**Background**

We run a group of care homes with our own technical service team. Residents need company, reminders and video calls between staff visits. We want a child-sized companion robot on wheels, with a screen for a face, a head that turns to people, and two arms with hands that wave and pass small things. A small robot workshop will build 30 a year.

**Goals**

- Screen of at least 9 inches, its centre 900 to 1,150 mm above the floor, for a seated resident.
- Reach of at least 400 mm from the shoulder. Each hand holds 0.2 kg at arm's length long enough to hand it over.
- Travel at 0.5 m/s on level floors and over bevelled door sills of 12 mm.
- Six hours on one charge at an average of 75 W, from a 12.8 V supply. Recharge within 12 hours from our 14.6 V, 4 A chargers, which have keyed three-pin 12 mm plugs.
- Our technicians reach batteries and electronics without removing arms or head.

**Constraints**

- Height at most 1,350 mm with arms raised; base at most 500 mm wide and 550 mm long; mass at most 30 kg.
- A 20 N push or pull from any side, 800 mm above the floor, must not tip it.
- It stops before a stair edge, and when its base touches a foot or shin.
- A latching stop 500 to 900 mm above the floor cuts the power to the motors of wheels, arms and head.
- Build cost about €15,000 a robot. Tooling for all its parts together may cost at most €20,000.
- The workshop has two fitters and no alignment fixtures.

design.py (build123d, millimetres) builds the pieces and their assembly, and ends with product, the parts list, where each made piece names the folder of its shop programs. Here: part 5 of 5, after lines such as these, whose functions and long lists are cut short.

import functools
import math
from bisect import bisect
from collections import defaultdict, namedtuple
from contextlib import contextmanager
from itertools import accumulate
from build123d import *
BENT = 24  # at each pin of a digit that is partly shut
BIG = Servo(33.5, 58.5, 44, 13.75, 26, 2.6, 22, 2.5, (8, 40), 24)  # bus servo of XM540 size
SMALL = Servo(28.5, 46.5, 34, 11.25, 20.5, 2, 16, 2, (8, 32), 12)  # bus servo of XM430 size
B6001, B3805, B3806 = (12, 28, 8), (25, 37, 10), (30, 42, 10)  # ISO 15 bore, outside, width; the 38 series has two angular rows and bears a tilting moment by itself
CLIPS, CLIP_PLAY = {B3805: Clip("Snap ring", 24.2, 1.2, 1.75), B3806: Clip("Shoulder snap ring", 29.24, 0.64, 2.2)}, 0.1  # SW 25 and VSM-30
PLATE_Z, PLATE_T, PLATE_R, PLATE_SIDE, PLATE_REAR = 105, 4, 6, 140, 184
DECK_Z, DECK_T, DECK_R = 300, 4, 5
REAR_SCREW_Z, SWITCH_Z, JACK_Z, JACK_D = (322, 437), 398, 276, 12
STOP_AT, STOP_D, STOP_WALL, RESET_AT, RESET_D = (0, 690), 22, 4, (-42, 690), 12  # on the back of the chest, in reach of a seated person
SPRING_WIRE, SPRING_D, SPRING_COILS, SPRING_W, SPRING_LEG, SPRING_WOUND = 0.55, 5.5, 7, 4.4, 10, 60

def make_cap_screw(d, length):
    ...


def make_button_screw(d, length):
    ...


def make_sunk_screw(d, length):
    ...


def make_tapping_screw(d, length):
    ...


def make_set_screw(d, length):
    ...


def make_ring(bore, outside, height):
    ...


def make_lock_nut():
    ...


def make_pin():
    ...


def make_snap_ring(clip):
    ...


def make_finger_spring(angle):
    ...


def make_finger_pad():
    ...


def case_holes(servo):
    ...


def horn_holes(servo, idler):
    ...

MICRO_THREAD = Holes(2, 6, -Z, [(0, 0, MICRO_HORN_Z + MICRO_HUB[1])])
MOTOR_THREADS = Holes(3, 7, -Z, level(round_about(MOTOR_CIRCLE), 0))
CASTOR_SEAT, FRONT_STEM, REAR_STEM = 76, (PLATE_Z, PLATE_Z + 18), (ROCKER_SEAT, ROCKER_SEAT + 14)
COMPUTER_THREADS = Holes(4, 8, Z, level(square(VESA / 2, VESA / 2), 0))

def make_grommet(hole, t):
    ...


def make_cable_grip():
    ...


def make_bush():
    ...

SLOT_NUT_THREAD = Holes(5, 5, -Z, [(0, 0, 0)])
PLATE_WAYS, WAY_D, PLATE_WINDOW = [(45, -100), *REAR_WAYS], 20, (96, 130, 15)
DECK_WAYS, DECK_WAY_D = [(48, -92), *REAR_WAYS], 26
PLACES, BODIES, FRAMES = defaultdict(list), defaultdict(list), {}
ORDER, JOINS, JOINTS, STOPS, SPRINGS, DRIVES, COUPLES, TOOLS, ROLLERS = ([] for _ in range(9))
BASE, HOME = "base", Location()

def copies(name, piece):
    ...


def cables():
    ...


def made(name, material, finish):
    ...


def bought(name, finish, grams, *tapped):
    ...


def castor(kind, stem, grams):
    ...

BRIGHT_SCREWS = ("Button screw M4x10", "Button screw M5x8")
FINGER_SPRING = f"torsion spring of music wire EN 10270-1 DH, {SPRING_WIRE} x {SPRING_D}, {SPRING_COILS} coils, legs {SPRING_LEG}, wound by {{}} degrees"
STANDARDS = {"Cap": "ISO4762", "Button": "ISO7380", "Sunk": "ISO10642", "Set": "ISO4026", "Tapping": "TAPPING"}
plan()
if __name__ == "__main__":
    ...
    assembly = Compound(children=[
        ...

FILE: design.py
        *copies("Plate grommet", make_grommet(WAY_D, PLATE_T)),  # Plate grommet
        *copies("Deck grommet", make_grommet(DECK_WAY_D, DECK_T)),  # Deck grommet
        *copies("Cable grip", make_cable_grip()),  # Cable grip
        *copies("Snap ring", make_snap_ring(CLIPS[B3805])),  # Snap ring
        *copies("Shoulder snap ring", make_snap_ring(CLIPS[B3806])),  # Shoulder snap ring
        *copies("Washer M4", make_ring(4.3, 9, 0.8)),  # Washer M4
        *copies("Lock nut M10", make_lock_nut()),  # Lock nut M10
        *copies("Pivot bush", make_bush()),  # Pivot bush
        *copies("Finger pin", make_pin()),  # Finger pin
        *copies("Finger spring", make_finger_spring(0)),  # Finger spring
        *copies("Bent finger spring", make_finger_spring(BENT)),  # Bent finger spring
        *copies("Finger pad", make_finger_pad()),  # Finger pad
        *copies("Button screw M3x6", make_button_screw(3, 6)),  # Button screw M3x6
        *copies("Button screw M3x8", make_button_screw(3, 8)),  # Button screw M3x8
        *copies("Button screw M3x12", make_button_screw(3, 12)),  # Button screw M3x12
        *copies("Button screw M4x6", make_button_screw(4, 6)),  # Button screw M4x6
        *copies("Button screw M4x8", make_button_screw(4, 8)),  # Button screw M4x8
        *copies("Button screw M4x10", make_button_screw(4, 10)),  # Button screw M4x10
        *copies("Button screw M5x8", make_button_screw(5, 8)),  # Button screw M5x8
        *copies("Button screw M5x10", make_button_screw(5, 10)),  # Button screw M5x10
        *copies("Button screw M5x12", make_button_screw(5, 12)),  # Button screw M5x12
        *copies("Cap screw M2x6", make_cap_screw(2, 6)),  # Cap screw M2x6
        *copies("Cap screw M2x8", make_cap_screw(2, 8)),  # Cap screw M2x8
        *copies("Cap screw M2.5x6", make_cap_screw(2.5, 6)),  # Cap screw M2.5x6
        *copies("Cap screw M2.5x8", make_cap_screw(2.5, 8)),  # Cap screw M2.5x8
        *copies("Cap screw M2.5x12", make_cap_screw(2.5, 12)),  # Cap screw M2.5x12
        *copies("Cap screw M2.5x16", make_cap_screw(2.5, 16)),  # Cap screw M2.5x16
        *copies("Cap screw M3x12", make_cap_screw(3, 12)),  # Cap screw M3x12
        *copies("Cap screw M3x16", make_cap_screw(3, 16)),  # Cap screw M3x16
        *copies("Cap screw M4x12", make_cap_screw(4, 12)),  # Cap screw M4x12
        *copies("Cap screw M5x12", make_cap_screw(5, 12)),  # Cap screw M5x12
        *copies("Cap screw M5x16", make_cap_screw(5, 16)),  # Cap screw M5x16
        *copies("Cap screw M5x30", make_cap_screw(5, 30)),  # Cap screw M5x30
        *copies("Cap screw M6x16", make_cap_screw(6, 16)),  # Cap screw M6x16
        *copies("Set screw M4x6", make_set_screw(4, 6)),  # Set screw M4x6
        *copies("Sunk screw M3x10", make_sunk_screw(3, 10)),  # Sunk screw M3x10
        *copies("Tapping screw 2.2x6.5", make_tapping_screw(2.2, 6.5)),  # Tapping screw 2.2x6.5
        *copies("Tapping screw 2.2x9.5", make_tapping_screw(2.2, 9.5)),  # Tapping screw 2.2x9.5
        *copies("Tapping screw 2.9x9.5", make_tapping_screw(2.9, 9.5)),  # Tapping screw 2.9x9.5
        *copies("Tapping screw 2.9x13", make_tapping_screw(2.9, 13)),  # Tapping screw 2.9x13
    ])

    product = {
        "name": "Dinsow elderly care companion robot",
        "yearly": 30,
        "pieces": {
            **made("Base plate", "mild steel S235", "black paint"),
            **made("Left rocker", "aluminium 6061-T6", "aluminium"),
            **made("Right rocker", "aluminium 6061-T6", "aluminium"),
            **made("Hanger", "mild steel S235", "zinc steel"),
            **made("Pivot pin", "steel C45", "blackened steel"),
            **made("Motor plate", "aluminium 5052-H32", "aluminium"),
            **made("Axle", "steel C45", "blackened steel"),
            **made("Apron", "mild steel S235", "black paint"),
            **made("Left rail", "aluminium 5052-H32", "black paint"),
            **made("Right rail", "aluminium 5052-H32", "black paint"),
            **made("Rail post", "aluminium 6061-T6", "aluminium"),
            **made("Sensor bar", "PA12", "black paint"),
            **made("Sensor pod", "PA12", "black paint"),
            **made("Battery tray", "galvanised steel DX51D", "zinc steel"),
            **made("Battery strap", "aluminium 5052-H32", "aluminium"),
            **made("Strap pad", "foam", "black rubber"),
            **made("Deck post", "aluminium 6061-T6", "aluminium"),
            **made("Deck", "aluminium 5052-H32", "aluminium"),
            **made("Column", "aluminium 6063-T6", "aluminium"),
            **made("Tray", "aluminium 5052-H32", "aluminium"),
            **made("Cover post", "aluminium 6061-T6", "aluminium"),
            **made("Power board", "FR4", "green plastic"),
            **made("Motor board", "FR4", "green plastic"),
            **made("Hub board", "FR4", "green plastic"),
            **made("Strip board", "FR4", "green plastic"),
            **made("Ring board", "FR4", "green plastic"),
            **made("Palm board", "FR4", "green plastic"),
            **made("Skirt", "ABS", "#0a86dc plastic"),
            **made("Body front", "ABS", "white plastic"),
            **made("Body rear", "ABS", "white plastic"),
            **made("Left flank", "ABS", "#adacb4 plastic"),
            **made("Right flank", "ABS", "#adacb4 plastic"),
            **made("Left ledge", "PA12", "white plastic"),
            **made("Right ledge", "PA12", "white plastic"),
            **made("Strip surround", "PA12", "#0c1446 paint"),
            **made("Strip lens", "acrylic", "#1c46f5 plastic"),
            **made("End lens", "acrylic", "#1c46f5 plastic"),
            **made("Bib", "PA12", "black paint"),
            **made("Waist spacer", "aluminium 6061-T6", "aluminium"),
            **made("Side plate", "aluminium 6061-T6", "aluminium"),
            **made("Shoulder cap", "aluminium 6061-T6", "#38353a paint"),
            **made("Servo bridge", "aluminium 6061-T6", "aluminium"),
            **made("Neck plate", "aluminium 6061-T6", "#2c2c2e paint"),
            **made("Chest front", "PA12", "black paint"),
            **made("Chest rear", "PA12", "black paint"),
            **made("Breastplate", "PA12", "#b9bcc6 paint"),
            **made("Ring diffuser", "acrylic", "#544ed2 plastic"),
            **made("Call panel", "acrylic", "#969da9 plastic"),
            **made("Shoulder hub", "aluminium 6061-T6", "#38353a paint"),
            **made("Shoulder yoke", "aluminium 5052-H32", "#38353a paint"),
            **made("Shoulder guard", "PA12", "#38353a paint"),
            **made("Twist hub", "aluminium 6061-T6", "aluminium"),
            **made("Wrist hub", "aluminium 6061-T6", "aluminium"),
            **made("Bearing sleeve", "aluminium 6061-T6", "aluminium"),
            **made("Left upper front", "PA12", "white paint"),
            **made("Left upper rear", "PA12", "white paint"),
            **made("Right upper front", "PA12", "white paint"),
            **made("Right upper rear", "PA12", "white paint"),
            **made("Elbow front", "PA12", "white paint"),
            **made("Elbow rear", "PA12", "white paint"),
            **made("Forearm shell", "PA12", "white paint"),
            **made("Forearm cover", "PA12", "white paint"),
            **made("Palm", "PA12", "white paint"),
            **made("Left palm cover", "PA12", "white paint"),
            **made("Right palm cover", "PA12", "white paint"),
            **made("Finger base", "PA12", "white plastic"),
            **made("Finger middle", "PA12", "white plastic"),
            **made("Finger tip", "PA12", "white plastic"),
            **made("Spool", "PA12", "white plastic"),
            **made("Neck socket", "PA12", "#9a9a9c paint"),
            **made("Neck yoke", "aluminium 5052-H32", "aluminium"),
            **made("Head carrier", "aluminium 5052-H32", "aluminium"),
            **made("Head post", "aluminium 6061-T6", "aluminium"),
            **made("Bezel", "ABS", "white plastic"),
            **made("Skull", "ABS", "white plastic"),
            **made("Left ear", "PA12", "white paint"),
            **made("Right ear", "PA12", "white paint"),
            **made("Brow", "PA12", "white paint"),
            **made("Cheeks", "PA12", "white paint"),
            **made("Face glass", "acrylic", "clear"),
            **made("Sensor window", "acrylic", "#1a1818 plastic"),
            **made("Foam strip", "foam", "black rubber"),
            "Pitch servo case": bought("bus servo 12 V 10.6 N m 272:1 with absolute encoder, XM540 size", "black plastic", 153, *case_holes(BIG)),
            "Pitch servo horn": bought("bus servo 12 V 10.6 N m 272:1 with absolute encoder, XM540 size", "aluminium", 12, *horn_holes(BIG, False)),
            "Roll servo case": bought("bus servo 12 V 10.6 N m 272:1 with absolute encoder and idler, XM540 size", "black plastic", 153, *case_holes(BIG)),
            "Roll servo horn": bought("bus servo 12 V 10.6 N m 272:1 with absolute encoder and idler, XM540 size", "aluminium", 17, *horn_holes(BIG, True)),
            "Twist servo case": bought("bus servo 12 V 4.1 N m 353:1 with absolute encoder, XM430 size", "black plastic", 76, *case_holes(SMALL)),
            "Twist servo horn": bought("bus servo 12 V 4.1 N m 353:1 with absolute encoder, XM430 size", "aluminium", 6, *horn_holes(SMALL, False)),
            "Hinge servo case": bought("bus servo 12 V 4.1 N m 353:1 with absolute encoder and idler, XM430 size", "black plastic", 74, *case_holes(SMALL)),
            "Hinge servo horn": bought("bus servo 12 V 4.1 N m 353:1 with absolute encoder and idler, XM430 size", "aluminium", 11, *horn_holes(SMALL, True)),
            "Finger servo case": bought("micro bus servo 7.4 V 0.28 N m 300 degrees", "black plastic", 8),
            "Finger servo shaft": bought("micro bus servo 7.4 V 0.28 N m 300 degrees", "steel", 1, MICRO_THREAD),
            "Finger servo horn": bought("aluminium two-armed horn 13 mm for a 4 mm spline of 15 teeth", "aluminium", 0.4),
            "Gearmotor case": bought("DC motor 36 mm 12 V 30 W with 51:1 gearhead and Hall encoder", "steel", 470, MOTOR_THREADS),
            "Gearmotor shaft": bought("DC motor 36 mm 12 V 30 W with 51:1 gearhead and Hall encoder", "steel", 16),
            "Wheel": bought("drive wheel 150 x 30, rubber tread, 12 mm keyed bore", "black rubber", 480),
            **castor("Front castor", FRONT_STEM, 110),
            **castor("Rear castor", REAR_STEM, 70),
            "Inner ring 6001": {"bought": "BEARING 6001"},
            "Outer ring 6001": {"bought": "BEARING 6001"},
            "Inner ring 3805": bought("double-row angular contact ball bearing 3805-2RS 25 x 37 x 10", "steel", 11),
            "Outer ring 3805": bought("double-row angular contact ball bearing 3805-2RS 25 x 37 x 10", "steel", 23),
            "Inner ring 3806": bought("double-row angular contact ball bearing 3806-2RS 30 x 42 x 10", "steel", 13),
            "Outer ring 3806": bought("double-row angular contact ball bearing 3806-2RS 30 x 42 x 10", "steel", 27),
            "Battery": bought("LiFePO4 battery pack 12.8 V 20 Ah 30 A with BMS, protection, thermistor and XT60 socket", "black plastic", 2600),
            "Computer": bought("box computer 10 to 19 V 30 W with its own fan", "dark grey paint", 620, COMPUTER_THREADS),
            "Fan": bought("fan 50 mm 12 V 1 W", "black plastic", 20),
            "Laser scanner": bought("laser scanner 5 V 1 W USB", "black plastic", 45),
            "Safety edge": bought("self-adhesive rubber safety edge 32 x 30 with two moulded corners, normally closed 24 V 1 A", "black rubber", 410),
            "Rail edge": bought("self-adhesive rubber safety edge 32 x 22 with four moulded corners, normally closed 24 V 1 A", "black rubber", 420),
            "Range sensor": bought("self-adhesive time-of-flight range sensor 5 V 0.1 W I2C, 18 degree beam, 1.3 m", "black plastic", 3),
            "Slot nut": bought("T-slot nut M5 for an 8 mm slot", "zinc steel", 9, SLOT_NUT_THREAD),
            "Stop button": {**bought("latching emergency stop button 22 mm, two normally closed contacts 24 V 3 A", "#d01818 plastic", 45), "threads": [{"male": True, "d": STOP_D, "pitch": 1, "from": [0, 0, 0], "to": [0, 0, -14]}]},
            "Button nut": {**bought("panel nut M22x1", "black plastic", 2), "threads": [{"male": False, "d": STOP_D, "pitch": 1, "from": [0, 0, 0], "to": [0, 0, 6]}]},
            "Reset button": {**bought("push button 12 mm, normally open 24 V 1 A", "#1c46f5 plastic", 5), "threads": [{"male": True, "d": RESET_D, "pitch": 0.75, "from": [0, 0, 0], "to": [0, 0, -10]}]},
            "Reset nut": {**bought("panel nut M12x0.75", "zinc steel", 1.5), "threads": [{"male": False, "d": RESET_D, "pitch": 0.75, "from": [0, 0, 0], "to": [0, 0, 3]}]},
            "Main switch": {"bought": "SWITCH rocker"},
            "Charge socket": {**bought("keyed three-pin panel socket GX12, 5 A", "chrome", 6), "threads": [{"male": True, "d": JACK_D, "pitch": 1, "from": [0, 0, 0], "to": [0, 0, -8]}]},
            "Socket nut": {**bought("panel nut M12x1", "zinc steel", 2), "threads": [{"male": False, "d": JACK_D, "pitch": 1, "from": [0, 0, 0], "to": [0, 0, 3]}]},
            "Display": bought("10.1 inch LCD display 5 V 6 W, USB-C, with amplifier and USB hub", "#74869a plastic", 290),
            "Depth camera": bought("depth camera 5 V 2 W USB with microphones", "black plastic", 35),
            "Video camera": bought("video camera module 5 V 1 W USB", "black plastic", 15),
            "Speaker": bought("enclosed speaker 4 ohm 3 W", "black plastic", 28),
            "Key": bought("parallel key DIN 6885 A 4 x 4 x 20", "steel", 2.4),
            "Wheel spacer": bought("spacer ring 12 x 17 x 8", "steel", 7),
            "Wheel washer": bought("wide washer 5.3 x 20 x 1.6", "zinc steel", 3.7),
            "Board spacer": bought("nylon spacer 3.2 x 6 x 6", "white plastic", 0.2),
            "Standoff": {"bought": "STANDOFF M3x8"},
            "Nut M3": {"bought": "ISO4032 M3"},
            "Plate grommet": bought("open rubber grommet for a 20 mm hole in 4 mm plate", "black rubber", 1.5),
            "Deck grommet": bought("open rubber grommet for a 26 mm hole in 4 mm plate", "black rubber", 2),
            "Cable grip": {**bought("slit rubber cable insert 24 mm for four cables of 3 to 5 mm", "black rubber", 6), "material": "rubber"},
            "Snap ring": {**bought("snap ring SW 25 for a 25 mm shaft", "blackened steel", 1.3), "flexible": True},
            "Shoulder snap ring": {**bought("single-turn spiral retaining ring, light duty, for a 30 mm shaft", "blackened steel", 1.1), "flexible": True},
            "Washer M4": {"bought": "ISO7089 M4"},
            "Lock nut M10": {"bought": "ISO7040 M10"},
            "Pivot bush": bought("flanged polymer plain bearing ISO 3547 10 x 12 x 10", "dark grey plastic", 0.7),
            "Finger pin": {"bought": "ISO2338 2x16"},
            "Finger spring": {**bought(FINGER_SPRING.format(SPRING_WOUND), "steel", 0.25), "flexible": True},
            "Bent finger spring": {**bought(FINGER_SPRING.format(SPRING_WOUND + BENT), "steel", 0.25), "flexible": True},
            "Finger pad": {"bought": "FOOT 8x2", "finish": "white rubber"},
            **{name: {"bought": f"{STANDARDS[name.split()[0]]} {name.split()[-1]}", **({"finish": "zinc steel"} if name in BRIGHT_SCREWS else {})} for name in PLACES if " screw " in name},
        },
        "bodies": {**BODIES, BASE: []},
        # screws in metal threads, the set screws too, go in with threadlocker; it is listed as no join
        "joins": JOINS,
        "joints": JOINTS,
        "stops": STOPS,
        "springs": SPRINGS,
        "drives": DRIVES,
        "couples": COUPLES,
        "tools": TOOLS,
        "rolls": {"along": [0, -1, 0], "wheels": [["left wheel", "Wheel-1"], ["right wheel", "Wheel-2"], *ROLLERS]},
        # Supply: two 12.8 V 20 Ah LiFePO4 packs, each by a red and a black lead, XT60 plugs and a 25 A fuse to the power board.
        #   The keyed socket for a 14.6 V 4 A mains charger joins through a 5 A fuse, a MOSFET that stays off above 15.7 V, and a diode that keeps its pin dead.
        #   The charger's plug bridges the third pin to ground; that core runs on to the motor board, where it blocks both bridges' lower switches and is read by the controller.
        # Computer rail, 12.8 V, fused at 7.5 A ahead of the main switch: the computer; through 1 A the stop loop, fan and light strip; through another 1 A the call key, ring light and the hub's USB link.
        #   The computer feeds the scanner by USB and the display by USB-C, and talks to the motor and hub boards by USB; the display feeds two cameras and two speakers.
        # Stop loop, by a six-core lead to the hub board and on to the buttons: one contact of the stop button drops the two drive relays, which hold themselves and come back only with the reset button;
        #   the other shuts the MOSFET switch ahead of them, which closes after the relays and ramps the rails up. The motor board reads both by a four-core lead, and waits for a new command after a stop.
        #   A dropped relay puts its rail on a brake resistor: the wheels brake, arms and head sink slowly, and a pushed robot makes no overvoltage. A touch on the call key halts all axes under power.
        # Wheel rail, 12.8 V 15 A, XT30: motor board, one MOSFET H-bridge for each wheel, chopped at 5 A by a shunt, its amplifier and a comparator with a fixed off-time; a six-core lead to each motor and its encoder.
        #   The controller takes this rail through a diode and an 8 V regulator; while the rail lies on its brake resistor, it lives on the computer's USB.
        #   Its inputs stop the wheels while the arms keep hold of their load: the two safety edges in series, five sensors that look for the floor, and one that looks behind.
        #   Each sensor has its own four-core lead and its own channel of an I2C switch; a floor that is too far, no echo or no answer stops the wheels.
        #   The controller speeds up at 1 m/s2 and brakes at 1.5: from 0.59 m/s it stands after 152 mm, two readings included, within the floor sensors' lead of 218.
        #   Within 0.5 m of what the scanner sees, and in reverse, it keeps to 0.25 m/s, from which it stops within the safety edges' give.
        # Servo rail, 12.8 V 30 A, XT60: hub board. Every servo has its own driver, encoder and current limit, which the controller sets to its rated torque near people, and for a handover or a nod as high as that needs.
        #   Each pitch servo (4.4 A at stall) has its own lead, VH plug and 5 A fuse; the pan servo and the lead of tilt and roll (6.9 A together) have VH plugs behind 7.5 A.
        #   Each arm (11.3 A at stall) has a flat four-core lead (12.8 V and ground by XT30 behind 10 A, data and 7.4 V by EH); a spliced tail leaves it at each servo, so that no servo's plug carries another's current.
        # Finger rails, 7.4 V 3 A each: from the hub board's two converters, through that lead to the palm boards, and by a plug to each of the four servos there.
        "cables": cables(),
        "order": ORDER,
        "show": [
            {"move": {"roll": 250, "neck pan": 25, "neck tilt": -8, "neck roll": -10}, "seconds": 1.5},
            {"move": {"left shoulder pitch": 25, "left shoulder roll": 25, "left twist": -30, "left elbow": -10, "left wrist": 80, "left thumb": -45}, "seconds": 1},
            {"move": {"left twist": 20, "neck pan": -35, "neck roll": 4, "right twist": -70, "right elbow": -35, "right shoulder pitch": -20, "right shoulder roll": 8, "right wrist": -70}, "seconds": 1.2},
            {"move": {"left twist": -30, "neck tilt": 12, **{f"right finger {k}": 100 for k in (1, 2, 3)}, "right thumb": 20, **{f"left finger {k}": 190 for k in (1, 2, 3)}}, "seconds": 1.2},
            {"light": True, "seconds": 0.5},
            {"move": {drive["joint"]: 0 for drive in DRIVES if "wheel" not in drive["joint"]}, "seconds": 1.5},
        ],
        "spec": {"grams": 27500, "volts": 12.8, "watts": 75, "run_hours": 6},
    }
